**Kick-off: remote-controlled racing car kit**

Our web shop wants an open-wheel racing car that a child from eight up builds from blocks, drives with a handset, and takes apart again. Schools and parents will buy it. We plan 50,000 kits a year, at a factory cost of no more than €25 complete, without the handset.

It has to work with the blocks that our customers already own. Those are 6 mm thick, with 3.8 mm round sockets on a 6 mm grid, and their outer holes lie 4.2 mm from the edge. The handset exists too and sends 38 kHz infrared.

Targets:
- The finished car, leads included, stands in a school storage tray of 400 x 230 x 130 mm inside, whichever way the front wheels are turned.
- No more than 800 g, ready to drive.
- Steered by its front wheels, within a radius of 450 mm at the middle of the rear axle.
- Speed on a smooth classroom floor between 0.6 and 1 m/s, forwards and backwards.
- 9 V supply from household cells, 4 W on average, two hours a set.
- Obeys the handset at 5 m across a classroom.
- Built with no tool beyond a small screwdriver.
- Meets EN 71-1 and EN 62115. Cells are reached only with a tool, and no loose fastener may get lost when they are changed.

Parcels get thrown, and a returned kit costs us more than we earn on it. Most returns of such toys are dead electronics or one broken piece. So a cell put in backwards, or a wheel or the steering held fast by a child, must do no damage, and a customer must be able to swap a failed unit without sending back the whole car.

Processes and suppliers are open. Please come back with a layout, the load cases, and a plain list of what falls short.

**Design reasoning**

The grid is given, so I lay the whole car out in steps of 6 mm. A parcel is kindest to loose blocks in bags, so little besides the drives, battery cases, controller, receiver and wheels comes ready assembled.

**What the tray and the turning circle leave**

At 25° of lock, a 450 mm radius allows a wheelbase of 450 × tan 25° = 210 mm. I take 186, or 31 pitches, which turns in 399. The front wheels stand 163 mm apart and the rear ones 140. At full lock the front tyres reach about 202 mm across, inside the tray's 230.

One motor on a common rear axle would need a differential. Two gear motors, one per rear wheel, need none. The same gear motor must then serve left and right, because a second version would add tools and spares. The output gear therefore has a hexagon bore right through, and the wheel's shaft enters from either side.

Six AA cells give 9 V. Two hours at 4 W is 8 Wh, or 1.3 Wh a cell; I expect about 2 Wh from a fresh alkaline cell at this current. One six-cell box on the rear deck would save two lids, but the front wheels need weight to steer. Two cells in the nose, 42 mm ahead of the front axle, put 46 g × 228/186 = 56 g on it. So I use three identical two-cell cases, one on the nose and two over the rear axle, all from one pair of tools.

**Pegs that hold and let go**

Every plate and beam carries pegs 3 mm long on its edges. Two pegs can then meet in a 6 mm socket, one from each face. They stand at every second hole, alternating on opposite edges, so neighbours interleave. A 3.82 mm peg in a 3.8 mm socket holds some 20 N. That asks for moulds lapped to 0.01 mm, which is the dearest demand in this design. Screws would avoid it, but a child wouldn't rebuild the car.

The floor is a row of plates on four keel beams of 21 holes. The rear drive hangs on two of these, and everything behind the front plate on the other two; three pegs hold the front end of each. If a child lifts the car by its nose and I put the whole 7.1 N at the rear axle, each front keel sees 3.5 N × 178 mm = 620 N mm. Its three pegs resist about 760 before the rearmost reaches 20 N. With 0.01 mm less interference they resist only half of that, so this joint needs a longer overlap or a firmer fit before release, proved after creep and wear. The fifth such beam is the upper cross member of the steering, so one tool makes 250,000 pieces a year.

At these numbers all 42 plastic shapes are injection moulded. Blocks are ABS, parted through their pegs, with 1 mm recesses in both faces. Gears, bushes and wheel journals are acetal. Shafts and servo horn are glass-filled nylon. The tyres are TPE, stretched over ABS rims.

**Nearly thirty millimetres from the servo to the tie bar**

A standard hobby servo with 0.4 N m at stall and 0.13 lasting is cheaper than anything I could build. Each front wheel stands 27.5 mm outside its kingpin. With half the car's weight in front and both wheels skidding, the kingpins need 0.8 × 3.5 N × 27.5 mm = 77 N mm. Through a 33 mm horn and 48 mm steering arms, that is 53 N mm at the servo, well under its lasting torque. The servo turns 38° for 25° at the wheels.

Arms and tie bar form a parallelogram. Correct geometry would want about 28° inside and 22° outside, so the tyres scrub a little. In return, left and right arms are the same straight strip.

The servo stands upright in a pegged cradle, so its spline ends 29 mm above the tie bar. Sinking it that far through the floor plate would put its foot 4 mm below the ground. So I leave it on the plate and reach down with a bar pressed for good to the horn through an angle adapter. The bar's end peg runs in a fore-and-aft slot in the tie bar, which takes up the difference between the two arcs.

The price is twist in the horn. With a wheel blocked at full lock, the peg pushes with 0.4 N m / (33 mm × cos 38°) = 15 N, far below the horn. I estimate 90 MPa at the horn's second socket, against 110 for damp glass-filled nylon.

Each knuckle is a five-hole block on edge, with its middle drawn out into a 15 mm bearing. It turns between a lower strip and the upper cross beam, with 0.2 mm of end float.

**Drive**

A 130-size brushed motor runs at 12,500 rpm free on 6 V. A 16:1 gear would give 2.6 m/s free, far too fast. At 48:1 the 64 mm wheels give 0.87 m/s free and 0.70 at 80 % of free speed. Rolling takes perhaps 0.2 N, or 0.0032 N m a wheel; the drive gives 0.024 lasting (0.0007 × 48 × 0.72) and 0.124 at stall. At stall the last gear pair carries 13.8 N over 2.9 mm of face, about 13.8 / (2.9 × 0.5 × 0.3) = 32 MPa, half of acetal's yield of about 65.

A crown gear turns the drive through the right angle, so the motor lies lengthwise and the case is only 26 mm wide. Plain moulded bores carry the load: 2 N on a wheel 28 mm from the case's middle puts 2 × 39.6 / 23.2 = 3.4 N on the outer one. That makes 3.4 / (5.5 × 2.8) × 0.075 = 0.017 MPa m/s, against some 0.1 for dry acetal on steel; wear on ABS has to be tested.

**Power and leads**

The controller measures the cells' voltage, pulses the motors to 6 V, watches both currents and stops a stalled motor; a resettable 0.35 A fuse stands behind each. Each battery case has its own 2 A resettable fuse. Ribs beside each plus contact let a cell's pip through but not its flat end. The lid has a front hook and one captive M2 screw in a brass insert.

Seven leads run to the controller. Battery plugs are of another kind than the rest and go in at its side; the others are keyed and go in on top. No lead crosses a moving joint. The infrared receiver sits on the rear wing under a black dome, the highest point of the car, because the controller and its leads would shade it lower down.

**Order of building**

The child pegs the floor to the keels, then adds steering, servo and horn, side pods, gear motors, rear deck with two battery cases, wing, nose, the front battery case and controller. The wheels follow, and the leads are plugged in last. Pressing on a battery case takes four pegs × 20 N = 80 N, while a rear shaft reaches 110 MPa at about 110 × 3.2 / 15 = 23 N on its wheel. The instructions must say to support the chassis when a case is pressed on later. Unsupported, the nearer wheel takes 80 × 94 / 140 = 54 N, so the rear shafts must become steel. Cells are changed from above, with the cases in place. A gear motor, servo, case or controller can be unplugged and replaced alone.

**Check against the brief**

- Tray: met, at 359 mm long with leads, 202 wide at full lock and 109 high.
- Mass: met on estimate, at 720 g with cells.
- Turning radius: met by geometry, at 399 mm.
- Speed: met by calculation, at 0.70 to 0.87 m/s both ways, with fresh and half-used cells. With pulses fixed at two thirds of the supply, at 1.2 V a cell the lower figure would fall to 0.70 × 1.2 / 1.5 = 0.56 m/s. The controller therefore holds 6 V at the motors, with pulses of about 6 / 6.7 = 90 % at that point, as the diode takes some 0.5 V. A nearly spent set still slows the car: below 1.1 V a cell the motors get less than 6 V, and below 0.94 it misses 0.6 m/s. The two-hour test must end above that.
- 9 V: met. Two hours at 4 W: to be tested.
- Handset at 5 m: to be tested. The dome looks up and forwards, so a handset held low behind the car is the worst case.
- Existing blocks: met in grid, sockets and thickness; the pegs' grip in customers' own sockets has to be measured.
- Tools: met; the builder needs a screwdriver for the horn and the battery lids. Whether a child of eight manages 80 N, on and off, is to be tested.
- Cells behind a tool, no loose fastener: met. EN 71-1 and EN 62115: to be tested.
- Reversed cell: met by the ribs, 0.5 mm proud of the contact against a pip of 1.2. Blocked drive wheel: protected, to be tested.
- Blocked steering: missed, and still to be tested. There is no slipping link to spare horn or servo, and I estimate that the drive peg lifts 1.3 of its 2.8 mm in the slot. Held fast, the servo pushes with three times its lasting torque, and nothing stops it. Before release, it needs a sprung link between servo and horn that yields above 53 N mm and stays below 130 from lock to lock, though the steering will be less exact. The spring's preload and rate, and the room for it above the servo, have still to be worked out.
- Swapping a failed unit: met by plugs and pegs, except that the rear battery cases wait for steel shafts.
- Thrown parcel: not shown; the packing has to be designed and drop-tested.
- 50,000 a year: served by moulding throughout.
- €25: not costed. One gear motor for both sides, one battery case used three times, shared beams and a stock servo and motors serve it; the lapped moulds work against it.

Other weak spots: the nose struts hang only 2.7 mm above the floor, and less once the front axle's play is taken up, so this car is for smooth floors and won't take a ramp or a carpet's edge. How far they sag, and whether they must be raised, is still to be worked out. The servo's 24 teeth set the straight-ahead position only to 7.5°; the controller's mode key trims the rest. The model printed below doesn't yet have the sprung link between servo and horn, the steel rear shafts or the stronger keel joint.

design.py (build123d, millimetres) builds the pieces and their assembly, and ends with product, the parts list, where each made piece names the folder of its shop programs. Part 1 of 3:

FILE: design.py
"""Remote-controlled racing car, pushed together from the blocks of a school robot kit.

x points to the car's left, y to its rear, z up; the origin lies on the floor under the front axle.
"""
import functools
import math

from build123d import *


# Blocks
PITCH, THICK, MARGIN = 6, 6, 4.2  # grid, thickness, from the outer holes to the edge
SOCKET, RING = 3.8, 5.6
LARGE_HOLE, LARGE_RING = 6.2, 7.8
RIM_WALL, RECESS = 1, 1
PEG, PEG_LENGTH, PEG_CORE, LEAD_IN = 3.82, 3, 1.4, 0.4  # 0.02 tight, some 20 N a peg; as in all such kits, the moulds are lapped until pegs and sockets hold 0.01
PEG_LAND, PEG_TIP = 2.2, 3.2  # a peg grips over its land, and tapers to its tip
FAST_PEG = 3.85  # where the maker presses pieces together for good, 80 N a peg or more
SCALLOP_R, SCALLOP_DEPTH, SCALLOP_BACK = 2.6, 0.6, 3.6
ANGLE, ANGLE_LONG, ANGLE_SHORT, ANGLE_FIRST = 45, 7, 5, 4.4  # bend; holes a leg; corner to the short leg's first hole
BAR_HOLES = 6
STRIP_T, STRIP_W, STRIP_END, STRIP_R, STRIP_RIM, STRIP_RECESS = 3, 11, 4, 1.2, 1.1, 0.5
RUNNING_HOLE, RUNNING_PIN = 4.0, 3.6  # for a peg to turn in or to stay free in; to turn in a socket
HEX_SHAFT, HEX_BORE = 3.14, 3.24  # across flats; the shaft turns in a socket with 0.17 of play
HEX_GRIP, HEX_RIB_W, HEX_RIB_L = 3.05, 0.5, 1.4  # three crush ribs in a bore hold the shaft with some 30 N
LONG_SHAFT, SHORT_SHAFT, HEX_LAND = 42, 15, 5.6  # a bore drives its shaft over the land and opens beyond it
BUSH_D, BUSH_L = 7.4, 6
POST_COLLAR, POST_COLLAR_H, POST_SHANK = 6.8, 3, 4.6
PLAY = 0.2  # end float of what turns
DRAFT = 1

# Screws for plastics, 2.2 mm, and their holes
SCREW, SCREW_HEAD, SCREW_HEAD_H, SHORT_SCREW, LONG_SCREW = 2.2, 4.2, 1.8, 6.5, 9.5
PILOT, CLEARANCE, COUNTERBORE, BOSS, HEAD_BOSS = 1.7, 2.4, 4.5, 4.4, 6.6
PC_PILOT = 1.9  # in polycarbonate, which cracks round a tighter hole

# Leads: single wires, the cores of flat leads, and the gaps that squeeze them where they leave a case
WIRE, WIRE_PITCH, WIRE_GRIP, CORE, CORE_PITCH, CORE_GRIP = 1.2, 1.4, 1, 0.9, 0.95, 0.76
BATTERY_WIRE, BATTERY_WIRE_PITCH, LEAD_BEND = 1.3, 1.5, 3.3  # AWG 22; the radius of all bends, in diameters

# Wheels
TYRE_D, WHEEL_W, BAND_W, TYRE_WALL = 64, 23, 9.4, 2.7
SHOULDER_R, SIDEWALL_R, CROWN_DROP, SHOULDER_Z = 30.6, 26.8, 0.35, 9.9
LUGS, LUG_GAP, SIPE_W, SIPE_Z, TREAD_DEPTH, BAND_GROOVE = 36, 1.7, 1.4, 6.6, 0.7, 0.7
RIM_D, RIM_BORE, BARREL_D, FLANGE_T, FLANGE_CONE, FLANGE_GAP = 50, 43.4, 46.6, 1.3, 0.3, 0.2
BEAD_W, TYRE_STRETCH = 2.6, 1  # the bead is moulded 2 % under the rim's seat
SPOKES, SPOKE_W, WEB_T, WEB_Z, WEB_R, SPOKE_Z = 6, 6, 2, 2, 13, 6.4  # the web's middle plane rises from WEB_Z to SPOKE_Z
HUB_D, HUB_OUT, HUB_IN, HUB_RIB = 8, 8, -8.8, 1.2  # the hub's inner end seats on a sleeve or a bush
BOSS_CIRCLE, BOSS_OUT, BOSS_IN, STAR_BOSS = 12, 6, -4.5, 7.2
STAR_OUT, STAR_IN, SHAFT_INSET = 2.5, 1.7, 1.5

# Layout of the chassis
AXLE_Z = TYRE_D / 2
FLOOR_TOP = AXLE_Z - MARGIN - STRIP_T
FLOOR_Z, KEEL_Z, ON_FLOOR_Z = FLOOR_TOP - THICK / 2, FLOOR_TOP - THICK - MARGIN, FLOOR_TOP + MARGIN
ON_EDGE = MARGIN + THICK / 2  # from a beam's centre line to the middle of a plate on its pegs
FRONT_FLOOR_Y, MIDDLE_FLOOR_Y, POD_FLOOR_Y, WHEELBASE = -12, 78, 132, 186
KEEL_X, KEEL_Y, MOTOR_X, REAR_KEEL_Y = 18, 72, 42, 180
NOSE_STRUT_X, NOSE_CORNER_Y, NOSE_Y = (30, 12, -12, -30), -72, -42
NOSE_Z = ON_FLOOR_Z + ON_EDGE
SUPPORT_X, SUPPORT_Y, CONTROLLER_Y = 24, 102, 108
CONTROLLER_Z = FLOOR_TOP + 2 * PITCH + 2 * MARGIN
POD_X, POD_CORNER_Y = 66, 102
REAR_STRUT_X, REAR_CORNER_Y, REAR_CASE_X = 48, 222, 24
FRONT_WHEEL_X, REAR_WHEEL_X = 81.5, 70

# Steering
KINGPIN_X, POST_X, ARM_LENGTH, LOCK = 54, 30, 48, 25
SERVO_Y, HORN_RADIUS = 19.5, 33
SERVO_LOCK = round(math.degrees(math.asin(ARM_LENGTH * math.sin(math.radians(LOCK)) / HORN_RADIUS)))
ARM_Z = AXLE_Z + MARGIN + STRIP_T / 2
TIE_Z = ARM_Z - STRIP_T - PLAY
CROSS_BEAM_Z = ARM_Z + STRIP_T / 2 + PLAY + THICK / 2
BAR_Z = TIE_Z + STRIP_T / 2 + PLAY + MARGIN + (BAR_HOLES - 1) * PITCH / 2
SLOT_Y, SLOT_TRAVEL, SLOT_EYE = 1.1, 7.4, 2.2  # the tie bar's slot lets the servo turn 60 degrees each way
KNUCKLE_BOSS, KNUCKLE_REACH = 8, 12  # the front wheel's bearing, and its outer end from the kingpin
SERVO_L, SERVO_W, SERVO_AXIS, SERVO_R = 40, 20, 8, 0.8  # standard hobby servo
SERVO_SEAM, SERVO_H, INDEX_MARKS, INDEX_R, INDEX_D, INDEX_DEPTH = 22.5, 35.2, 12, 6.6, 0.9, 0.3
CRADLE_H, CRADLE_WALL, CRADLE_PLAY, TOWER_W = 4, 1.5, 0.1, 8
EAR_Z, EAR_T, EAR_L, EAR_W, EAR_R, EAR_HOLE_X = 24.4, 2.8, 7.5, 19.4, 2, 23.6
COLLAR_D, COLLAR_H, OUTPUT_D, OUTPUT_DEPTH = 10.5, 0.9, 5.9, 5
SPLINE_TEETH, SPLINE_ROOT, SPLINE_H, SERVO_LEAD_Z = 24, 5.3, 3.9, 5.4  # servo spline 5.9, 24 teeth
HORN_Z, HORN_W, HORN_T, HORN_HUB, HORN_NOSE, HORN_FLOOR = 66.8, 10, 3, 9, 4.6, 1.4
HORN_DIMPLE = 0.8  # the depth of the first socket, which is blind
ADAPTER_W, ADAPTER_T, ADAPTER_START, ADAPTER_LEG, POCKET_W, POCKET_DEPTH = 8.2, 3, 9.6, 4.2, 5.6, 2

# Can motor, size 130
DC_MOTOR_D = 20.1  # can diameter
DC_MOTOR_FLATS = [15.1]  # thickness over the can's flats; none if it is round
DC_MOTOR_BODY = 25  # length of the can and its end cap
DC_MOTOR_CAP = 5  # length of the end cap
DC_MOTOR_TABS = 3  # length of the terminals behind it
DC_MOTOR_SHAFT = 2  # shaft diameter, round
DC_MOTOR_SHAFT_L = 9  # shaft's end from the front
DC_MOTOR_BOSS = 6.1  # boss round the shaft, diameter
DC_MOTOR_BOSS_H = 1.6  # boss height
DC_MOTOR_SCREWS = []  # threads in the front from the middle, along x; none if it is clamped
DC_MOTOR_THREAD = 0  # their thread
DC_MOTOR_VENTS = []  # cooling windows in the can, height; none if closed

# Gear motor, 48:1: the origin lies on the output's axis (x), the motor toward +y
MODULE, PRESSURE_ANGLE, BACKLASH, SHIFT = 0.5, 20, 0.08, 0.3
MOTOR_ADDENDUM, PINION_ADDENDUM, WHEEL_ADDENDUM = 0.9, 1, 1.05  # in modules; the contact ratio stays over 1.1 with all play
MOTOR_TEETH, CROWN_TEETH, PINION_TEETH, WHEEL_TEETH, IDLER_TEETH, THIRD_TEETH = 10, 32, 12, 36, 18, 30
PIN_Y = MODULE * (PINION_TEETH + WHEEL_TEETH) / 2
GEAR_PIN, GEAR_PIN_L, GEAR_BORE = 2, 24, 2.12  # ISO 2338
SLEEVE_D, SLEEVE_BORE, IDLER_BORE, GEAR_HUB, THRUST_HUB, GEAR_ROOM = 5.5, 5.7, 5.88, 4.4, 8, 10
CROWN_BACK, CROWN_ROOT, CROWN_TIP, CROWN_FACE = -4.7, -3.15, -2.1, (7.8, 8.8)  # the face: the radii between which its teeth stand
CROWN_END, CROWN_SHOULDER = -10.1, -0.6  # the tooth force holds the hub's end on its pad, 0.1 further out
IDLER_X, THIRD_X, OUTPUT_X = (0, 3.2, 6.3), (3.5, 6), (6.5, 9.4)  # the faces of the wheels and pinions
GATE_POCKET, GATE_SINK, GATE_R, CROWN_GATE_R = 1.8, 0.5, 5.2, (GEAR_BORE + GEAR_HUB) / 4  # dimples keep the gates' marks from standing on the running faces
MOTOR_Y, MOTOR_TAB_X, MOTOR_TAB_T, PINION_Z, PINION_BORE = 26, 0.33 * DC_MOTOR_D, 0.4, (3.4, 7.8), 1.97
CASE_W, CASE_FRONT, CASE_REAR, CASE_TOP, CASE_WALL, CASE_R = 26, -15.5, 62, 11.4, 1.5, 2.5
CASE_BOTTOM = AXLE_Z - KEEL_Z - MARGIN
CASE_SCREWS, CASE_SCREW_Z, SPIGOT, SPIGOT_H = ((-8.8, -11.4), (8.8, 57.7), (-8.8, 57.7)), -3.2, 4, 1.2
SPIGOT_PLAY = (0.05, 0.15, 0.15)  # the front spigot locates the halves
CASE_PEGS, CASE_RIBS, CASE_STOP_Z = [(x, y) for x in (-6, 6) for y in (-12, 24)], (36, 45.2), 4.6
CASE_SOCKETS, CASE_GRIPS = [(0, y) for y in range(-6, 55, 2 * PITCH)], 3  # only so many at the front grip
DECK_Z = AXLE_Z + CASE_TOP + THICK / 2

# Battery case for two cells IEC LR6 (AA)
BATTERY_L, BATTERY_W, BATTERY_H, BATTERY_WALL, END_RECESS = 65, 33, 17.6, 1.4, 0.8
BATTERY_PEGS = [(x, y) for x in (-6, 6) for y in (-12, 12)]
CELL_D, CELL_L, CELL_PIP, CELL_PIP_H, CELL_X, CELL_Y = 14.3, 50.3, 5.1, 1.2, 7.5, -0.45
LID_REBATE, LID_REBATE_H, LID_GAP = 0.5, 2, 0.15
LUG_W, LUG_WALL, WIRE_Z, WIRE_HOLE = 5.6, 1, 12.6, 1.5  # each wire is knotted inside its lug
PARTITION_T, PARTITION_H = 1.2, 14.4
GUARD_W, GUARD_PROUD = 2.6, 0.9  # ribs beside each plus contact: a cell's pip reaches between them, its flat end doesn't
HOOK_T, HOOK_L, HOOK_H, HOOK_REACH, HOOK_FLOAT, LID_SLIDE = 1.4, 5, 2.8, 1.2, 0.1, 1.4  # the lid's front hook
CONTACT_T, CONTACT_W, CONTACT_R, CONTACT_BACK, CONTACT_FRONT = 0.2, 6, 0.4, 4.5, 9
SPRING_WIRE, SPRING_D, SPRING_COILS, SPRING_FREE, SPRING_FITTED = 0.5, 5, 3, 6.6, 3.8  # 4 to 7 N on cells of 49.2 to 50.5
FUSE_BODY, FUSE_L, FUSE_TAB_W, FUSE_TAB_T, FUSE_Z = (8, 0.8, 4), 20, 3, 0.15, 11.7
LID_SCREW_Y, LID_SCREW_Z, LID_COUNTERBORE = 28.4, 15.8, 4.2
LID_SCREW, LID_SCREW_PITCH, LID_SCREW_L, LID_SCREW_WAIST, LID_SCREW_HEAD, LID_SCREW_HEAD_H = 2, 0.4, 8, 1.5, 3.8, 1.5  # captive, M2
INSERT_D, INSERT_L, INSERT_Z = 3, 4, 11
COLUMN_W, COLUMN_FRONT, KEEPER_T, KEEPER_HOLE = 6.2, 25.8, 1, 1.7  # the lid's column, and its web that keeps the screw

# Controller
BOX, BOX_R, BOX_WALL, BOX_SEAM, BOX_H, BOX_ROUND = 68, 2.6, 2.2, 7.5, 18.5, 6
LIP_T, LIP_H, SEAM_GAP = 1, 1.2, 0.1
BOARD, BOARD_T, BOARD_Z, BOARD_R, BOARD_HOLE = 62.6, 1.6, 6, 1.5, 2.4
BOX_SCREWS, BOX_SCREW_Z = [(x, y) for x in (-28.3, 28.3) for y in (-24, 24)], 2.6
BOX_SOCKETS = [(x, y) for x in (-SUPPORT_X, SUPPORT_X) for y in range(-30, 19, 2 * PITCH)]
BOX_GRIPS = [(x, y) for x, y in BOX_SOCKETS if y in (BOX_SOCKETS[0][1], BOX_SOCKETS[-1][1])]  # only the corners grip
BUTTONS, POWER_BUTTON, LAMP, PROGRAM_SWITCH = ((-19, 22), (-9.5, 22)), (19, 23), (20.5, 12), (-18, 6)
TWIN_PORTS = [(x, y) for x in (-20.5, 20.5) for y in (-26, -15.5)]
RECEIVER_PORT, MOTOR_PORT, DOWNLOAD_PORT = (-20.5, -6), (20.5, -2), (0, -26)
DOWNLOAD_WINDOW, PROGRAM_WINDOW = (16.6, 3.8), (11, 13)
BUTTON_D, BUTTON_FLANGE, BUTTON_WALL, BUTTON_PROUD, POWER_PROUD, BUTTON_HOLE = 5.6, 7.6, 1, 1.3, 3.8, 6.4
POWER_COLLAR_D, POWER_COLLAR_H = 9.5, 1.5
GRIP, STEM_GRIP, FLANGE_FLOAT, TACT_HOLE, TACT_TRAVEL, PUSH_HOLE = 0.03, 0.06, 0.5, 1.1, 0.25, 0.9
LED_D, LED_SPACER, LED_SPACER_H, LED_H, LAMP_HOLE = 3, 4, 8.2, 12.6, 3.6
PIN_PITCH, PIN_W, PIN_H, PLUG_H = 2.54, 0.64, 6, 14  # pin headers and crimp housings, 2.54
PLUG_KEY, PORT_PLAY = 0.8, 0.3  # a rib at one end of each plug passes a notch in its window
BATTERY_PORTS = [(-27.8, y) for y in (-11, 0, 11)]  # in the right side, one for each case
EH_PITCH, EH_W, EH_H, EH_L, EH_BACK, EH_WALL, EH_DEPTH, EH_GRIP = 2.5, 7.5, 4.2, 8.2, 1.5, 0.5, 4.5, 3  # JST EH, two poles, side entry

# Tactile switch 6 x 6 x 11
TACT_SWITCH_W = 6  # body, both ways
TACT_SWITCH_H = 11  # height of the button's top over the board
TACT_SWITCH_HB = 3.5  # height of the body over the board
TACT_SWITCH_BUTTON = 3.5  # button diameter
TACT_SWITCH_RIM = 11  # height of the button's round part; below H if a square head for a cap stands on it
TACT_SWITCH_SQ = 0.0  # side of the square head, 0 if none
TACT_SWITCH_PX = 6.5  # terminals apart along x, middle of hole or pad
TACT_SWITCH_PY = 4.5  # terminals apart along y
TACT_SWITCH_LEG = 0.7  # terminal width
TACT_SWITCH_PIN = 3.5  # terminal length below the board's top, 0 for surface mount
TACT_SWITCH_SPAN = 7  # width over the terminals

# Latching push switch 7 x 7
LATCHING_PUSH_SWITCH_W = 7  # body width, both ways
LATCHING_PUSH_SWITCH_H = 7.2  # body height above the board
LATCHING_PUSH_SWITCH_OUT = 12  # stem's top above the board when out
LATCHING_PUSH_SWITCH_STEM = 3  # stem width, along the rows
LATCHING_PUSH_SWITCH_STEM_Y = 3  # stem width, across the rows
LATCHING_PUSH_SWITCH_TRAVEL = 2.5  # full travel
LATCHING_PUSH_SWITCH_PIN = 2.54  # pin spacing in a row
LATCHING_PUSH_SWITCH_ROW = 5  # distance between the two rows
LATCHING_PUSH_SWITCH_CAP = []  # round push-on cap: diameter, top above the board

# Infrared receiver
RECEIVER_W, RECEIVER_L, RECEIVER_SEAM, RECEIVER_H, RECEIVER_WALL, RECEIVER_R = 24, 35, 6, 13, 1.5, 1
RECEIVER_FEET, FOOT_D, FOOT_H, RECEIVER_Y = [(x, y) for x in (-6, 6) for y in (-9, 3)], 5.4, 3, 3
RECEIVER_NOTCH, RECEIVER_GROOVE, RECEIVER_GROOVE_DEPTH = 3.6, 2.8, 0.5
RECEIVER_SCREWS, RECEIVER_SCREW_Z, RECEIVER_SEAT, RECEIVER_TUBE, RECEIVER_HOLE = ((-4.5, -3), (4.5, -3)), 1.9, 3.3, 7, 4.7
RECEIVER_BOARD, RECEIVER_BOARD_Z, RECEIVER_PAD_Y = (20, 30.6), 8.7, -8  # the board lies high, so that the sensor stands in the dome
SENSOR_BODY, SENSOR_H, SENSOR_LENS, SENSOR_SPAN, SENSOR_LEAD = (4, 5, 2.2), 4, 3.6, 6.8, (0.5, 0.3)  # top-looking
DOME_Y, DOME_D, DOME_H, DOME_WALL, DOME_FLANGE, DOME_RELIEF = 9.5, 9.6, 9, 1.1, 11.8, 0.8

BASE = (Align.CENTER, Align.CENTER, Align.MIN)
SIN, COS = math.sin(math.radians(ANGLE)), math.cos(math.radians(ANGLE))
SHORT_LEG, SHORT_OUT = Vector(-COS, -SIN), Vector(-SIN, COS)  # along the angle beam's short leg, and its outer side
X, Y, Z = Vector(1, 0, 0), Vector(0, 1, 0), Vector(0, 0, 1)


def slope(degrees):
    return math.tan(math.radians(degrees))


def row(count):
    """The places of so many holes on the grid, about their middle."""
    return [(k - (count - 1) / 2) * PITCH for k in range(count)]


def lay(origin, x_way, y_way):
    """A place whose X and Y point the given ways."""
    return Plane(origin, x_dir=x_way, z_dir=Vector(x_way).cross(Vector(y_way))).location


# ---------------------------------------------------------------- blocks
@functools.cache
def plain_peg(d=PEG):
    """A solid peg along +Z from z = 0."""
    with BuildPart() as peg:
        with BuildSketch(Plane.XZ):
            Polygon((0, -LEAD_IN), (d / 2, -LEAD_IN), (d / 2, PEG_LAND), (PEG_TIP / 2, PEG_LENGTH), (0, PEG_LENGTH), align=None)
        revolve(axis=Axis.Z)
    return peg.part


@functools.cache
def edge_peg(cored, d=PEG):
    """A peg along +Y from the edge at y = 0; the core hole lies along the mould's pull, and lets the peg give."""
    with BuildPart() as peg:
        add(plain_peg(d), rotation=(-90, 0, 0))
        if cored:
            with Locations((0, PEG_LENGTH / 2 - LEAD_IN / 2)):
                Hole(PEG_CORE / 2)
    return peg.part


@functools.cache
def face_peg():
    """A hollow peg along +Z from the face at z = 0."""
    with BuildPart() as peg:
        add(plain_peg())
        with Locations((0, 0, PEG_LENGTH)):
            Hole(PEG_CORE / 2, PEG_LENGTH - LEAD_IN)
    return peg.part


def block(outline, holes, pegs, large=(), scallops=(), cored=True):
    """A block of that outline: a recessed web, ringed sockets, and pegs and scallops at places on the edges."""
    with BuildSketch() as web:
        add(outline)
        offset(amount=-RIM_WALL, kind=Kind.INTERSECTION)
        if scallops:
            with Locations(*scallops):
                Rectangle(SCALLOP_BACK, MARGIN + RIM_WALL, mode=Mode.SUBTRACT)
    sizes = [([h for h in holes if h not in large], RING, SOCKET), (list(large), LARGE_RING, LARGE_HOLE)]
    with BuildPart() as part:
        extrude(outline, THICK / 2, both=True, dir=Z)
        with Locations(*pegs):
            add(edge_peg(cored))
        for way in (1, -1):
            extrude(web.sketch.moved(Pos(Z=way * THICK / 2)), RECESS, dir=-way * Z, mode=Mode.SUBTRACT)
        for places, ring, _ in sizes:
            if places:
                with Locations(*places):
                    Cylinder(ring / 2, THICK)
        for places, _, bore in sizes:
            if places:
                with Locations(*places):
                    Cylinder(bore / 2, 2 * THICK, mode=Mode.SUBTRACT)
        if scallops:
            with Locations(*[at * Pos(Y=SCALLOP_R - SCALLOP_DEPTH) for at in scallops]):
                Cylinder(SCALLOP_R, 2 * THICK, mode=Mode.SUBTRACT)
    return part.part


def plate(rows, columns, large=(), scalloped=False, cored=True, ends=(1, -1)):
    """Pegs stand at the odd holes of the +X and +Y edges and at the even ones opposite, so that neighbours interleave."""
    xs, ys = row(columns), row(rows)
    length, width = 2 * (xs[-1] + MARGIN), 2 * (ys[-1] + MARGIN)
    along = lambda places, way: [Location((x, way * width / 2), 90 - 90 * way) for x in places]
    across = lambda places, way: [Location((way * length / 2, y), -90 * way) for y in places]
    pegs = along(xs[::2], 1) + along(xs[1::2], -1)
    scallops = along(xs[1::2], 1) + along(xs[::2], -1)
    if rows == 1:
        pegs += [at for way in ends for at in across(ys, way)]
    else:
        pegs += across(ys[::2], 1) + across(ys[1::2], -1)
        scallops += across(ys[1::2], 1) + across(ys[::2], -1)
    scallops = [at for at in scallops if all((at.position - Vector(h)).length > PITCH for h in large)]
    with BuildSketch() as outline:
        Rectangle(length, width)
    return block(outline.sketch, [(x, y) for x in xs for y in ys], pegs, large, scallops if scalloped else (), cored)


def edge_middles(rows, columns):
    return [(0, row(rows)[0]), (0, row(rows)[-1]), (row(columns)[0], 0), (row(columns)[-1], 0)]


def make_plate_11x17():
    return plate(11, 17, edge_middles(11, 17))


def make_plate_5x23():
    return plate(5, 23, edge_middles(5, 23) + [(x * PITCH, y * PITCH) for x in (-6, 6) for y in (-2, 2)], cored=False)


def make_plate_5x11():
    return plate(5, 11, edge_middles(5, 11), scalloped=True)


def make_plate_3x21():
    return plate(3, 21, cored=False)


def make_plate_3x11():
    return plate(3, 11)


def make_plate_3x5():
    return plate(3, 5, [(0, -PITCH)], scalloped=True)


def make_beam_21():
    return plate(1, 21, cored=False)


def make_beam_11():
    return plate(1, 11, cored=False)


def make_beam_5():
    return plate(1, 5, scalloped=True)


def make_knuckle():
    """A beam of five holes, whose middle one is drawn out along +Z to a long bearing for the axle's sleeve."""
    with BuildPart() as part:
        add(plate(1, 5, [(0, 0)], scalloped=True, cored=False))
        with Locations((0, 0, -THICK / 2)):
            Cylinder(LARGE_RING / 2, THICK, align=BASE)
        add(tapered([(0, 0)], KNUCKLE_BOSS, THICK / 2 - RECESS, KNUCKLE_REACH))
        add(tapered([(0, 0)], SLEEVE_BORE, KNUCKLE_REACH, -THICK / 2), mode=Mode.SUBTRACT)
    return part.part


def make_bar_6():
    """The peg on its lower end drives the tie bar."""
    return plate(1, BAR_HOLES, cored=False, ends=(1,))


LONG_HOLES = [k * PITCH for k in range(1, ANGLE_LONG + 1)]
SHORT_HOLES = [ANGLE_FIRST + k * PITCH for k in range(ANGLE_SHORT)]


def make_angle_beam():
    """The corner is the origin; the long leg lies along +X, and +Y is its outer side."""
    long_end, short_end = X * (LONG_HOLES[-1] + MARGIN), SHORT_LEG * (SHORT_HOLES[-1] + MARGIN)
    mitre = Vector(-slope(ANGLE / 2), 1) * MARGIN
    with BuildSketch() as outline:
        Polygon(long_end + Y * MARGIN, mitre, short_end + SHORT_OUT * MARGIN, short_end - SHORT_OUT * MARGIN, -mitre, long_end - Y * MARGIN, align=None)
    pegs = [Location((s, way * MARGIN), 90 - 90 * way) for way, first in ((1, 0), (-1, 1)) for s in LONG_HOLES[first::2]]
    pegs += [Location(SHORT_LEG * s + SHORT_OUT * way * MARGIN, ANGLE + 90 - 90 * way) for way, first in ((1, 0), (-1, 1)) for s in SHORT_HOLES[first::2]]
    pegs.append(Location(short_end, ANGLE + 90))
    holes = [(s, 0) for s in LONG_HOLES] + [(-s * COS, -s * SIN) for s in SHORT_HOLES]
    return block(outline.sketch, holes, pegs, large=[(LONG_HOLES[-3], 0)], cored=False)


def strip(count, bosses=None):
    """A flat strip without its holes: a rim and rings stand round a shallow recess in each face."""
    length = 2 * (row(count)[-1] + STRIP_END)
    with BuildPart() as part:
        with BuildSketch():
            RectangleRounded(length, STRIP_W, STRIP_R)
        extrude(amount=STRIP_T / 2, both=True)
        with Locations((0, 0, STRIP_T / 2), (0, 0, -STRIP_T / 2)):
            Box(length - 2 * STRIP_RIM, STRIP_W - 2 * STRIP_RIM, 2 * STRIP_RECESS, mode=Mode.SUBTRACT)
        with Locations(*[(x, 0) for x in bosses or row(count)]):
            Cylinder(RING / 2, STRIP_T)
    return part.part


def make_strip_11():
    with BuildPart() as part:
        add(strip(11))
        with GridLocations(PITCH, 0, 11, 1):
            Hole(SOCKET / 2)
    return part.part


def make_strip_21():
    """The lower cross member: the knuckles' pegs turn in two wider holes."""
    with BuildPart() as part:
        add(strip(21))
        with Locations(*[(x, 0) for x in row(21) if abs(x) != KINGPIN_X]):
            Hole(SOCKET / 2)
        with Locations((KINGPIN_X, 0), (-KINGPIN_X, 0)):
            Hole(RUNNING_HOLE / 2)
    return part.part


def hex_core(length):
    """A hexagon bore along Z, about z = 0, less its three ramped crush ribs."""
    crest, foot = HEX_GRIP / 2, HEX_BORE / 2 + HEX_RIB_W / 4
    with BuildPart() as rib:
        with BuildSketch(Plane.XZ):
            Polygon((crest, -HEX_RIB_L / 2), (foot, -HEX_RIB_L), (foot, HEX_RIB_L), (crest, HEX_RIB_L / 2), align=None)
        extrude(amount=HEX_RIB_W / 2, both=True)
    with BuildPart() as part:
        with BuildSketch():
            RegularPolygon(HEX_BORE / 2, 6, major_radius=False)
        extrude(amount=length / 2, both=True)
        with PolarLocations(0, 3, 90):
            add(rib.part, mode=Mode.SUBTRACT)
    return part.part


def make_tie_bar():
    """A strip with a slotted eye for the drive peg and hexagon holes for its two shafts."""
    with BuildPart() as part:
        add(strip(21, [x for x in row(21) if abs(x) > PITCH]))
        with BuildSketch():
            with Locations((0, SLOT_Y)):
                SlotCenterToCenter(SLOT_TRAVEL, RUNNING_HOLE + 2 * SLOT_EYE, rotation=90)
        extrude(amount=STRIP_T / 2, both=True)
        with BuildSketch():
            with Locations((0, SLOT_Y)):
                SlotCenterToCenter(SLOT_TRAVEL, RUNNING_HOLE, rotation=90)
        extrude(amount=STRIP_T, both=True, mode=Mode.SUBTRACT)
        with Locations((KINGPIN_X, 0), (-KINGPIN_X, 0)):
            add(hex_core(2 * STRIP_T), mode=Mode.SUBTRACT)
        with Locations(*[(x, 0) for x in row(21) if PITCH < abs(x) != KINGPIN_X]):
            Hole(SOCKET / 2)
    return part.part


def make_post():
    """Pins both cross strips to the floor; the cross beam seats on its shank, clear of the steering arms. It lies along Y, the collar's seat at y = 0."""
    down, shoulder = 2 * STRIP_T + PEG_LENGTH, CROSS_BEAM_Z - THICK / 2 - FLOOR_TOP - 2 * STRIP_T
    with BuildPart() as part:
        with BuildSketch(Plane.ZX.offset(-down)):
            Circle(PEG / 2)
        extrude(amount=down + shoulder + PEG_LENGTH)
        for d, height in ((POST_COLLAR, POST_COLLAR_H), (POST_SHANK, shoulder)):
            with BuildSketch(Plane.ZX):
                Circle(d / 2)
            extrude(amount=height)
        rims = part.edges().filter_by(GeomType.CIRCLE).group_by(Axis.Y)
        chamfer(rims[0] + rims[-1], LEAD_IN)
        with Locations((0, POST_COLLAR_H / 2)):
            Hole(PEG_CORE / 2)
    return part.part


def make_pivot_pin():
    """Upper kingpin along Y: tight in the steering arm, free in the cross beam."""
    with BuildPart() as part:
        with BuildSketch(Plane.ZX):
            Circle(PEG / 2)
        extrude(amount=STRIP_T)
        with BuildSketch(Plane.ZX):
            Circle(RUNNING_PIN / 2)
        extrude(amount=STRIP_T + THICK - 1)
        rims = part.edges().filter_by(GeomType.CIRCLE).group_by(Axis.Y)
        chamfer(rims[0] + rims[-1], LEAD_IN)
    return part.part


def shaft(length):
    """Along Y from y = 0, with two corners in the parting plane."""
    with BuildPart() as part:
        with BuildSketch(Plane.XZ):
            RegularPolygon(HEX_SHAFT / 2, 6, major_radius=False)
        extrude(amount=-length)
        ends = part.edges().group_by(Axis.Y)
        chamfer(ends[0] + ends[-1], LEAD_IN)
    return part.part


def make_long_shaft():
    return shaft(LONG_SHAFT)


def make_short_shaft():
    return shaft(SHORT_SHAFT)


def make_bush():
    with BuildPart() as part:
        Cylinder(BUSH_D / 2, BUSH_L)
        fillet(part.edges().filter_by(GeomType.CIRCLE), LEAD_IN)
        add(hex_core(2 * BUSH_L), mode=Mode.SUBTRACT)
    return part.part


SLEEVE_COLLAR_Z, SLEEVE_END = KNUCKLE_REACH + PLAY, FRONT_WHEEL_X + HUB_IN - KINGPIN_X  # from the kingpin


def make_axle_sleeve():
    """The front wheel's journal, along +Z from the kingpin: it stiffens the shaft, and spaces the inner bush from the hub."""
    start, land = -THICK / 2 - PLAY, SLEEVE_END - HEX_LAND
    with BuildPart() as part:
        add(tapered([(0, 0)], SLEEVE_D, SLEEVE_COLLAR_Z, start))
        add(tapered([(0, 0)], BUSH_D, SLEEVE_COLLAR_Z, SLEEVE_END))
        ends = part.edges().filter_by(GeomType.CIRCLE).group_by(Axis.Z)
        chamfer(ends[0] + ends[-1], LEAD_IN / 2)
        with Locations((0, 0, land + HEX_LAND / 2)):
            add(hex_core(HEX_LAND), mode=Mode.SUBTRACT)
        for z in (land, start):
            with BuildSketch(Plane.XY.offset(z)):
                RegularPolygon(HEX_BORE / 2 + (land - z) * slope(DRAFT / 2), 6, major_radius=False)
        loft(ruled=True, mode=Mode.SUBTRACT)
    return part.part


# ---------------------------------------------------------------- wheels
def star(points, outer, inner):
    with BuildSketch() as sketch:
        Polygon(*[Vector(inner if k % 2 else outer, 0).rotate(Axis.Z, 180 * k / points) for k in range(2 * points)], align=None)
    return sketch.sketch


def flared(points, outer, inner, start, end):
    """A star-shaped core from height start, which widens toward height end."""
    with BuildPart() as part:
        for z in (start, end):
            with BuildSketch(Plane.XY.offset(z)):
                growth = 1 + abs(z - start) * slope(DRAFT) / inner
                add(star(points, growth * outer, growth * inner))
        loft(ruled=True)
    return part.part


RIM_NECK = RIM_BORE / 2 - (WHEEL_W / 2 + SPOKE_Z) * slope(DRAFT)  # the barrel's least radius, where the spokes meet it


def make_rim():
    """About Z; +Z is the outer side."""
    half, bore, barrel = WHEEL_W / 2, RIM_BORE / 2, BARREL_D / 2
    reach = (bore + barrel) / 2
    rise = lambda r: WEB_Z + (SPOKE_Z - WEB_Z) * (r - WEB_R) / (RIM_NECK - WEB_R)
    with BuildPart() as web:
        with BuildSketch(Plane.XZ):
            middle = [(0, WEB_Z), (WEB_R, WEB_Z), (reach, rise(reach))]
            Polygon(*[(r, z - WEB_T / 2) for r, z in middle], *[(r, z + WEB_T / 2) for r, z in middle[::-1]], align=None)
        revolve(axis=Axis.Z)
        with BuildSketch():
            Circle(BOSS_CIRCLE + 0.5)
            with PolarLocations(barrel / 2, SPOKES):
                Rectangle(barrel, SPOKE_W)
        extrude(amount=half, mode=Mode.INTERSECT)
    # One rib runs from the hub past a boss, and on under its spoke; it thins away from the web.
    with BuildPart() as rib:
        with BuildSketch(Plane.XZ):
            Polygon((HUB_D / 3, HUB_IN + 0.5), (BOSS_CIRCLE, WEB_Z - 3), (reach, rise(reach) - 3), (reach, rise(reach)), (WEB_R, WEB_Z),
                    (BOSS_CIRCLE, WEB_Z + 1.5), (HUB_D / 3, HUB_OUT - 0.5), align=None)
        extrude(amount=HUB_RIB, both=True)
        with BuildSketch(Plane.YZ):
            thin = HUB_RIB / 2 - half * slope(DRAFT / 2)
            Polygon((thin, WEB_Z - half), (HUB_RIB / 2, WEB_Z), (thin, WEB_Z + half), (-thin, WEB_Z + half), (-HUB_RIB / 2, WEB_Z), (-thin, WEB_Z - half), align=None)
        extrude(amount=barrel, mode=Mode.INTERSECT)
    stars, rounds = PolarLocations(BOSS_CIRCLE, SPOKES // 2).locations, PolarLocations(BOSS_CIRCLE, SPOKES // 2, 60).locations
    with BuildPart() as part:
        with BuildSketch(Plane.XZ):
            flange = [(RIM_D / 2, half), (RIM_D / 2, half - FLANGE_T), (barrel, half - FLANGE_T - FLANGE_CONE)]
            Polygon((bore, -half), *[(r, -z) for r, z in flange], *flange[::-1], (bore, half), (RIM_NECK, SPOKE_Z), align=None)
        revolve(axis=Axis.Z)
        add(web.part)
        with PolarLocations(0, SPOKES):
            add(rib.part)
        for places, d, low, high in (([Pos()], HUB_D, HUB_IN, HUB_OUT), (stars, STAR_BOSS, BOSS_IN, BOSS_OUT), (rounds, RING + 0.5, BOSS_IN, BOSS_OUT)):
            with BuildSketch(Plane.XY.offset(WEB_Z), mode=Mode.PRIVATE) as seat:
                with Locations(*places):
                    Circle(d / 2)
            extrude(seat.sketch, high - WEB_Z, taper=DRAFT)
            extrude(seat.sketch, WEB_Z - low, dir=-Z, taper=DRAFT)
        for end in (BOSS_IN, BOSS_OUT):
            add(tapered([(at.position.X, at.position.Y) for at in rounds], SOCKET - 0.05, end, WEB_Z), mode=Mode.SUBTRACT)
        with Locations(*[at * Pos(Z=WEB_Z) for at in (Pos(), *stars)]):
            add(hex_core(WHEEL_W), mode=Mode.SUBTRACT)
        for way in (1, -1):
            with Locations(Pos(), *stars):
                add(flared(6, STAR_OUT, STAR_IN, WEB_Z + way * HEX_LAND / 2, way * half), mode=Mode.SUBTRACT)
    return part.part


def make_tyre():
    """A soft shell whose beads seat between the rim's flanges."""
    r, half, band = TYRE_D / 2, WHEEL_W / 2, BAND_W / 2
    seat, lugs = BARREL_D / 2 - TYRE_STRETCH / 2, band + BAND_GROOVE / 2
    shoulder = [(r - CROWN_DROP, SIPE_Z + 1), (SHOULDER_R, SHOULDER_Z), (SIDEWALL_R, half)]
    bead = half - FLANGE_T - FLANGE_CONE
    with BuildPart() as part:
        with BuildSketch(Plane.XZ):
            with BuildLine():
                Polyline((r - TYRE_WALL, 0), (r, 0), (r, band - BAND_GROOVE / 2), (r - TREAD_DEPTH, band), (r, lugs), shoulder[0])
                ThreePointArc(*shoulder)
                inside = [(RIM_D / 2 + 1.5, half - TYRE_WALL), (r - TYRE_WALL - 0.7, half - TYRE_WALL - 1), (r - TYRE_WALL, lugs)]
                Polyline(shoulder[-1], (RIM_D / 2 + FLANGE_GAP, half), (RIM_D / 2 + FLANGE_GAP / 2, half - FLANGE_T), (seat, bead), (seat, bead - BEAD_W), inside[0])
                ThreePointArc(*inside)
                Line(inside[-1], (r - TYRE_WALL, 0))
            make_face()
        revolve(axis=Axis.Z)
        floor = [(r - TREAD_DEPTH - CROWN_DROP / 2, SIPE_Z + 1.2), (SHOULDER_R - TREAD_DEPTH, SHOULDER_Z - 0.2), (SIDEWALL_R - 0.5, half + 0.1)]
        with BuildPart(mode=Mode.PRIVATE) as gap:
            with BuildSketch(Plane.XZ):
                Polygon((r - TREAD_DEPTH + 0.1, band - 0.02), (r + 1, band - 0.02), (r + 1, half + 1), *floor[::-1], align=None)
            extrude(amount=LUG_GAP / 2, both=True)
        with BuildPart(mode=Mode.PRIVATE) as sipe:
            with BuildSketch(Plane.XZ):
                Polygon((r - TREAD_DEPTH, SIPE_Z), (r + 1, SIPE_Z), (r + 1, half), (SHOULDER_R - TREAD_DEPTH, half), floor[1], align=None)
            extrude(amount=SIPE_W / 2, both=True)
        with PolarLocations(0, LUGS, 180 / LUGS):
            add(gap.part, mode=Mode.SUBTRACT)
        with PolarLocations(0, LUGS):
            add(sipe.part, mode=Mode.SUBTRACT)
        mirror(about=Plane.XY)
    return part.part


# ---------------------------------------------------------------- housings: shared features
def tapered(places, d, start, end, draft=DRAFT / 2):
    """Round bosses or core pins of diameter d at height end, growing toward height start."""
    with BuildPart() as part:
        with Locations(*[(x, y, min(start, end)) for x, y in places]):
            radii = (d / 2 + abs(end - start) * slope(draft), d / 2)
            Cone(*(radii if start < end else radii[::-1]), abs(end - start), align=BASE)
    return part.part


def pilots(places, mouth, floor, d=PILOT):
    """Drafted holes in which the screws form their thread."""
    return tapered(places, d - 2 * abs(floor - mouth) * slope(DRAFT / 2), mouth, floor)


def tray(length, width, corner, start, end, centre=(0, 0)):
    """A drafted box, of the given outline at height start."""
    with BuildPart() as part:
        with BuildSketch(Plane.XY.offset(start)):
            with Locations(centre):
                RectangleRounded(length, width, corner)
        extrude(amount=abs(end - start), dir=(0, 0, math.copysign(1, end - start)), taper=DRAFT)
    return part.part


def wall_across(y, thickness, width, start, end):
    """A drafted rib along X, of that thickness at its free edge, at height end."""
    root = thickness / 2 + abs(end - start) * slope(DRAFT / 2)
    with BuildPart() as part:
        with BuildSketch(Plane.YZ):
            Polygon((y - root, start), (y + root, start), (y + thickness / 2, end), (y - thickness / 2, end), align=None)
        extrude(amount=width / 2, both=True)
    return part.part


def tapping_screw(length):
    """Pan-head screw for plastics, 2.2 mm."""
    with BuildPart() as part:
        with BuildSketch(Plane.XZ):
            Polygon((0, -length), (0.2, -length), (SCREW / 2, 0.8 * SCREW - length), (SCREW / 2, 0), (SCREW_HEAD / 2, 0), (SCREW_HEAD / 2, 1), (SCREW_HEAD / 3, SCREW_HEAD_H), (0, SCREW_HEAD_H), align=None)
        revolve(axis=Axis.Z)
        with Locations((0, 0, SCREW_HEAD_H)):
            for turn in (0, 90):
                Box(SCREW, 0.5, 1.6, rotation=(0, 0, turn), mode=Mode.SUBTRACT)
    return part.part


def make_short_screw():
    return tapping_screw(SHORT_SCREW)


def make_long_screw():
    return tapping_screw(LONG_SCREW)


# ---------------------------------------------------------------- servo and horn
SERVO_X = SERVO_L / 2 - SERVO_AXIS
CRADLE_PEGS = [(x * PITCH, y * PITCH - SERVO_Y) for x, y in ((-3, 3), (-2, 6), (1, 6), (4, 6))]
TOWER_X = -SERVO_AXIS - CRADLE_PLAY - TOWER_W / 2
SPLINE_TOP = SERVO_H + COLLAR_H + SPLINE_H


def make_servo_body():
    """Holds the motor, the potentiometer and the control board. The origin lies on the output's axis, on the floor plate."""
    with BuildPart() as part:
        with BuildSketch():
            with Locations((SERVO_X, 0)):
                RectangleRounded(SERVO_L, SERVO_W, SERVO_R)
        extrude(amount=SERVO_SEAM)
    return part.part


def make_servo_top():
    """The gear cover with its ears."""
    with BuildPart() as part:
        with BuildSketch(Plane.XY.offset(SERVO_SEAM)):
            with Locations((SERVO_X, 0)):
                RectangleRounded(SERVO_L, SERVO_W, SERVO_R)
        extrude(amount=SERVO_H - SERVO_SEAM)
        fillet(part.edges().group_by(Axis.Z)[-1], SERVO_R / 2)
        with BuildSketch(Plane.XY.offset(EAR_Z)):
            with Locations((SERVO_X, 0)):
                RectangleRounded(SERVO_L + 2 * EAR_L, EAR_W, EAR_R)
                with GridLocations(2 * EAR_HOLE_X, 2 * PITCH, 2, 2):
                    Circle(SOCKET / 2, mode=Mode.SUBTRACT)
        extrude(amount=EAR_T)
        with Locations((0, 0, SERVO_H)):
            Cylinder(COLLAR_D / 2, COLLAR_H, align=BASE)
        with Locations((0, 0, SERVO_H + COLLAR_H)):
            Hole(OUTPUT_D / 2 + 0.05, OUTPUT_DEPTH + 0.1)
        with Locations((0, 0, SERVO_H)):
            with PolarLocations(INDEX_R, INDEX_MARKS):
                Hole(INDEX_D / 2, INDEX_DEPTH)
    return part.part


def make_servo_output():
    with BuildPart() as part:
        with Locations((0, 0, SERVO_H + COLLAR_H - OUTPUT_DEPTH)):
            Cylinder(OUTPUT_D / 2, OUTPUT_DEPTH, align=BASE)
        with BuildSketch(Plane.XY.offset(SERVO_H + COLLAR_H)):
            add(star(SPLINE_TEETH, OUTPUT_D / 2 - 0.01, SPLINE_ROOT / 2))
        extrude(amount=SPLINE_H)
        with Locations((0, 0, SPLINE_TOP)):
            Hole(PILOT / 2, SHORT_SCREW)
    return part.part


def tower(inset):
    """The cradle's tower, so much inside its skin."""
    return tray(TOWER_W - 2 * inset, SERVO_W - 2 * inset, SERVO_R, 0, EAR_Z - inset, (TOWER_X, 0))


def make_servo_cradle():
    """A pegged frame round the foot of the servo, which stays shut; two pegs on a tower hold its right ear."""
    length, width = SERVO_L + 2 * CRADLE_PLAY, SERVO_W + 2 * CRADLE_PLAY
    left, front = SERVO_X + length / 2 + CRADLE_WALL, -width / 2 - CRADLE_WALL
    right, rear = CRADLE_PEGS[0][0] - RING / 2, CRADLE_PEGS[-1][1] + RING / 2
    with BuildPart() as part:
        add(tray(left - right, rear - front, SERVO_R + CRADLE_WALL, 0, CRADLE_WALL, ((left + right) / 2, (front + rear) / 2)))
        add(tray(length + 2 * CRADLE_WALL, width + 2 * CRADLE_WALL, SERVO_R + CRADLE_WALL, 0, CRADLE_H, (SERVO_X, 0)))
        add(tower(0))
        add(tower(CRADLE_WALL), mode=Mode.SUBTRACT)
        with BuildSketch():
            with Locations((SERVO_X, 0)):
                RectangleRounded(length, width, SERVO_R)
        extrude(amount=CRADLE_H, taper=-DRAFT, mode=Mode.SUBTRACT)
        with Locations(*[Pos(x, y) * Rot(X=180) for x, y in CRADLE_PEGS], *[Pos(SERVO_X - EAR_HOLE_X, y, EAR_Z) for y in (-PITCH, PITCH)]):
            add(face_peg())
    return part.part


BAR_FACE = HORN_RADIUS - THICK / 2
HORN_HOLES = [k * PITCH for k in range(1, 5)]
HORN_SEAT = FLOOR_TOP + SPLINE_TOP - HORN_Z  # where the spline's end bears, from the arm's underside


def make_horn():
    """The origin lies on the axis, in the arm's underside; the arm points to +Y."""
    length = BAR_FACE - PLAY + HORN_NOSE
    with BuildPart() as part:
        with BuildSketch():
            with Locations((0, length / 2 - HORN_NOSE)):
                RectangleRounded(HORN_W, length, STRIP_R / 2)
        extrude(amount=HORN_T)
        with Locations((0, length / 2 - HORN_NOSE, HORN_T)):
            Box(HORN_W - 2 * RIM_WALL, length - 2 * RIM_WALL, 2 * STRIP_RECESS, mode=Mode.SUBTRACT)
        with Locations(*[(0, y) for y in HORN_HOLES]):
            Cylinder(RING / 2, HORN_T, align=BASE)
        Cylinder(HEAD_BOSS / 2, HORN_T, align=BASE)
        add(tapered([(0, 0)], HORN_HUB, 0, HORN_SEAT - SPLINE_H + PLAY))
        with Locations((0, HORN_HOLES[0], HORN_T)):
            Hole(SOCKET / 2, HORN_DIMPLE)
        with Locations(*[(0, y) for y in HORN_HOLES[1:]]):
            Hole(SOCKET / 2)
        Hole(CLEARANCE / 2)
        add(tapered([(0, 0)], COUNTERBORE, HORN_T, HORN_SEAT + HORN_FLOOR), mode=Mode.SUBTRACT)
        add(flared(SPLINE_TEETH, OUTPUT_D / 2 - 0.03, SPLINE_ROOT / 2 - 0.03, HORN_SEAT, HORN_SEAT - SPLINE_H), mode=Mode.SUBTRACT)
    return part.part


ADAPTER_HOLE_Y = BAR_Z + PITCH / 2 - HORN_Z  # level with the bar's third hole


def adapter_pocket(length):
    """The gabled pocket in the adapter's upright, seen from the servo."""
    top, low, side = -ADAPTER_T - 1, ADAPTER_HOLE_Y - PITCH - 1.5, POCKET_W / 2
    with BuildPart() as part:
        with BuildSketch(Plane.YZ.offset(BAR_FACE - ADAPTER_LEG + POCKET_DEPTH)):
            Polygon((low, -side), (top - 2, -side), (top, 2 - side), (top, side - 2), (top - 2, side), (low, side), align=None)
        extrude(amount=-length)
    return part.part


def make_angle_adapter():
    """X points away from the servo's axis, Y up from the horn's underside. The maker presses horn and bar on its solid pegs."""
    low = ADAPTER_HOLE_Y - PITCH - PITCH / 2
    with BuildPart() as part:
        with BuildSketch():
            Polygon((ADAPTER_START, 0), (ADAPTER_START, -ADAPTER_T), (BAR_FACE - ADAPTER_LEG, -ADAPTER_T), (BAR_FACE - ADAPTER_LEG, low), (BAR_FACE, low), (BAR_FACE, 0), align=None)
        extrude(amount=ADAPTER_W / 2, both=True, taper=DRAFT / 2)
        with Locations(*[(x, 0) for x in HORN_HOLES[1:]], *[Location((BAR_FACE, ADAPTER_HOLE_Y + k * PITCH), -90) for k in (-1, 1)]):
            add(edge_peg(False, FAST_PEG))
        add(adapter_pocket(POCKET_DEPTH + 1), mode=Mode.SUBTRACT)
        with Locations(Location((BAR_FACE, ADAPTER_HOLE_Y, 0), (0, 90, 0))):
            Cylinder(SOCKET / 2, 2 * ADAPTER_LEG, mode=Mode.SUBTRACT)
    return part.part


# ---------------------------------------------------------------- gear motor
def half_tooth(count, shift, radius):
    """Half the angle, in radians, that an involute tooth takes at that radius."""
    pressure, pitch = math.radians(PRESSURE_ANGLE), MODULE * count / 2
    involute = lambda a: math.tan(a) - a
    thickness = MODULE * (math.pi / 2 + 2 * shift * math.tan(pressure)) - BACKLASH / 2
    return thickness / (2 * pitch) + involute(pressure) - involute(math.acos(min(base_radius(count) / radius, 1)))


def base_radius(count):
    return MODULE * count / 2 * math.cos(math.radians(PRESSURE_ANGLE))


def teeth(count, z, addendum, shift=0.0, gap_on_x=False):
    """The outline of an involute gear at height z, each flank an arc through three of its points."""
    pitch = MODULE * count / 2
    tip, root = pitch + MODULE * (addendum + shift), pitch - MODULE * (1.25 - shift)
    start = max(base_radius(count), root)
    flank = [start, (2 * start + tip) / 3, tip]
    point = lambda r, side: Vector(r, 0).rotate(Axis.Z, side * math.degrees(half_tooth(count, shift, r)))
    with BuildSketch() as tooth:
        with BuildLine():
            ThreePointArc(*[point(r, -1) for r in flank])
            Line(point(tip, -1), point(tip, 1))
            ThreePointArc(*[point(r, 1) for r in flank[::-1]])
            Polyline(point(start, 1), point(root - MODULE, 1), point(root - MODULE, -1), point(start, -1))
        make_face()
    with BuildSketch(Plane.XY.offset(z)) as sketch:
        Circle(root)
        with PolarLocations(0, count, 180 / count * gap_on_x):
            add(tooth.sketch)
    return sketch.sketch


def gate_pocket(radius, z):
    """A dimple in the underside at height z."""
    return Cylinder(GATE_POCKET / 2, GATE_SINK, align=BASE, mode=Mode.PRIVATE).moved(Pos(radius, 0, z))


def make_motor_pinion():
    with BuildPart() as part:
        extrude(teeth(MOTOR_TEETH, PINION_Z[0], MOTOR_ADDENDUM, SHIFT / 2, True), PINION_Z[1] - PINION_Z[0], dir=Z)
        Hole(PINION_BORE / 2)
    return part.part

def crown_flank(radius, z):
    """Half a crown tooth's thickness: at each radius it is the rack that rolls on the motor's pinion there."""
    rolling = radius * MOTOR_TEETH / CROWN_TEETH
    pressure = math.acos(base_radius(MOTOR_TEETH) / rolling)
    return rolling * (math.pi / MOTOR_TEETH - half_tooth(MOTOR_TEETH, SHIFT / 2, rolling)) - BACKLASH / 2 - (rolling + z) * math.tan(pressure)


def make_crown_gear():
    """The gears' Z is the case's x, their X the line through both axes."""
    with BuildPart() as tooth:
        for r in CROWN_FACE:
            with BuildSketch(Plane.YZ.offset(r)):
                root, tip = crown_flank(r, CROWN_ROOT), crown_flank(r, CROWN_TIP)
                Polygon((-root, CROWN_ROOT), (root, CROWN_ROOT), (tip, CROWN_TIP), (-tip, CROWN_TIP), align=None)
        loft(ruled=True)
    with BuildPart() as part:
        with Locations((0, 0, CROWN_BACK)):
            Cylinder(CROWN_FACE[1] + 0.1, CROWN_ROOT - CROWN_BACK, align=BASE)
            Cylinder(THRUST_HUB / 2, CROWN_SHOULDER - CROWN_BACK, align=BASE)
        add(tapered([(0, 0)], GEAR_HUB, CROWN_BACK, CROWN_END))
        with PolarLocations(0, CROWN_TEETH):
            add(tooth.part)
        extrude(teeth(PINION_TEETH, CROWN_SHOULDER, PINION_ADDENDUM, SHIFT), THIRD_X[0] - PLAY / 2 - CROWN_SHOULDER, dir=Z)
        Hole(GEAR_BORE / 2)
        add(gate_pocket(CROWN_GATE_R, CROWN_END), mode=Mode.SUBTRACT)
    return part.part


def make_idler_gear():
    """Second stage: it turns loose on the output gear's sleeve."""
    with BuildPart() as part:
        extrude(teeth(WHEEL_TEETH, IDLER_X[0], WHEEL_ADDENDUM, -SHIFT, True), IDLER_X[1] - IDLER_X[0], dir=Z)
        extrude(teeth(IDLER_TEETH, IDLER_X[1], PINION_ADDENDUM, 0, True), IDLER_X[2] - IDLER_X[1], dir=Z)
        add(tapered([(0, 0)], IDLER_BORE, IDLER_X[2], IDLER_X[0]), mode=Mode.SUBTRACT)
        add(gate_pocket(GATE_R, IDLER_X[0]), mode=Mode.SUBTRACT)
    return part.part


def make_third_gear():
    with BuildPart() as part:
        extrude(teeth(THIRD_TEETH, THIRD_X[0], WHEEL_ADDENDUM), THIRD_X[1] - THIRD_X[0], dir=Z)
        extrude(teeth(PINION_TEETH, THIRD_X[1], PINION_ADDENDUM, SHIFT), GEAR_ROOM - THIRD_X[1], dir=Z)
        Hole(GEAR_BORE / 2)
        add(gate_pocket(GATE_R, THIRD_X[0]), mode=Mode.SUBTRACT)
    return part.part


def make_output_gear():
    """The hexagon goes right through, so that the wheel's shaft enters from either side."""
    with BuildPart() as part:
        extrude(teeth(WHEEL_TEETH, OUTPUT_X[0], WHEEL_ADDENDUM, -SHIFT, True), OUTPUT_X[1] - OUTPUT_X[0], dir=Z)
        add(tapered([(0, 0)], SLEEVE_D, OUTPUT_X[0], -CASE_W / 2))
        add(tapered([(0, 0)], SLEEVE_D, OUTPUT_X[1], CASE_W / 2))
        with Locations((0, 0, OUTPUT_X[1])):
            Cylinder(THRUST_HUB / 2, GEAR_ROOM - OUTPUT_X[1], align=BASE)
        ends = part.edges().filter_by(GeomType.CIRCLE).group_by(Axis.Z)
        chamfer(ends[0] + ends[-1], LEAD_IN / 2)
        add(hex_core(HEX_LAND), mode=Mode.SUBTRACT)
        for way in (1, -1):
            for z, wider in ((HEX_LAND / 2, 0), (CASE_W / 2, 0.1)):
                with BuildSketch(Plane.XY.offset(way * z)):
                    RegularPolygon(HEX_BORE / 2 + wider, 6, major_radius=False)
            loft(ruled=True, mode=Mode.SUBTRACT)
    return part.part


def make_gear_pin():
    with BuildPart() as part:
        Cylinder(GEAR_PIN / 2, GEAR_PIN_L, align=BASE)
        chamfer(part.edges().filter_by(GeomType.CIRCLE), LEAD_IN / 2)
    return part.part


def dc_motor_helper(width, top, length):
    with BuildSketch(Plane.XY.offset(top)) as outline:
        Circle(width / 2)
        for flats in DC_MOTOR_FLATS:
            Rectangle(width + 1, flats + width - DC_MOTOR_D, mode=Mode.INTERSECT)
    return extrude(outline.sketch, -length)


def make_dc_motor_motor():
    top = Align.CENTER, Align.CENTER, Align.MAX
    with BuildPart() as motor:
        add(dc_motor_helper(DC_MOTOR_D, 0, DC_MOTOR_BODY - DC_MOTOR_CAP))
        fillet(motor.faces().sort_by(Axis.Z)[-1].edges(), 0.9)  # the can is drawn from sheet
        add(dc_motor_helper(DC_MOTOR_D - 1, DC_MOTOR_CAP - DC_MOTOR_BODY, DC_MOTOR_CAP))  # plastic end cap
        Cylinder(DC_MOTOR_BOSS / 2, DC_MOTOR_BOSS_H, align=(Align.CENTER, Align.CENTER, Align.MIN))
        Cylinder(DC_MOTOR_SHAFT / 2 + 0.02, 2 * DC_MOTOR_BOSS_H + 2, mode=Mode.SUBTRACT)
        with Locations((0, 0, -DC_MOTOR_BODY)):
            Cylinder(DC_MOTOR_BOSS / 2, DC_MOTOR_TABS / 2, align=top)  # rear bearing
        with Locations((-DC_MOTOR_D * 0.33, 0, -DC_MOTOR_BODY), (DC_MOTOR_D * 0.33, 0, -DC_MOTOR_BODY)):
            Box(0.4, DC_MOTOR_D * 0.1, DC_MOTOR_TABS, align=top)  # terminals
        for x in DC_MOTOR_SCREWS:
            with Locations((x, 0, 0)):
                Cylinder(DC_MOTOR_THREAD / 2, 6, mode=Mode.SUBTRACT)
        for high in DC_MOTOR_VENTS:
            with Locations((0, DC_MOTOR_D / 2, -high), (0, -DC_MOTOR_D / 2, -high)):
                Box(DC_MOTOR_D * 0.35, 4, high, mode=Mode.SUBTRACT)
    return motor.part


def make_dc_motor_shaft():
    with BuildPart() as shaft:
        with Locations((0, 0, -DC_MOTOR_BOSS_H - 0.9)):
            Cylinder(DC_MOTOR_SHAFT / 2, DC_MOTOR_SHAFT_L + DC_MOTOR_BOSS_H + 0.9, align=(Align.CENTER, Align.CENTER, Align.MIN))
        chamfer(shaft.edges().group_by(Axis.Z)[-1], 0.2)
    return shaft.part


def make_capacitor():
    """A ceramic disc whose two leads are soldered to the motor's terminals."""
    wire, bead, bend_y = 0.5, 2, 3.6
    x, z = MOTOR_TAB_X + (MOTOR_TAB_T + wire) / 2, bead / 2 - DC_MOTOR_BODY - DC_MOTOR_TABS
    with BuildPart() as part:
        with Locations((0, bend_y + 1.2, z - 0.6)):
            Cylinder(2.5, 2)
        with Locations((0, bend_y, z)):
            Box(2 * x + wire, wire, wire)
        with Locations((x, 0, z), (-x, 0, z)):
            Box(wire, bend_y, wire, align=(Align.CENTER, Align.MIN, Align.CENTER))
            Box(wire, bead, bead)
    return part.part


def case_box(inset, depth):
    """The gear case from its parting plane to depth, so much inside its skin."""
    return tray(CASE_W - 2 * inset, CASE_REAR - CASE_FRONT - 2 * inset, CASE_R - inset, 0, depth - math.copysign(inset, depth), (0, (CASE_FRONT + CASE_REAR) / 2))
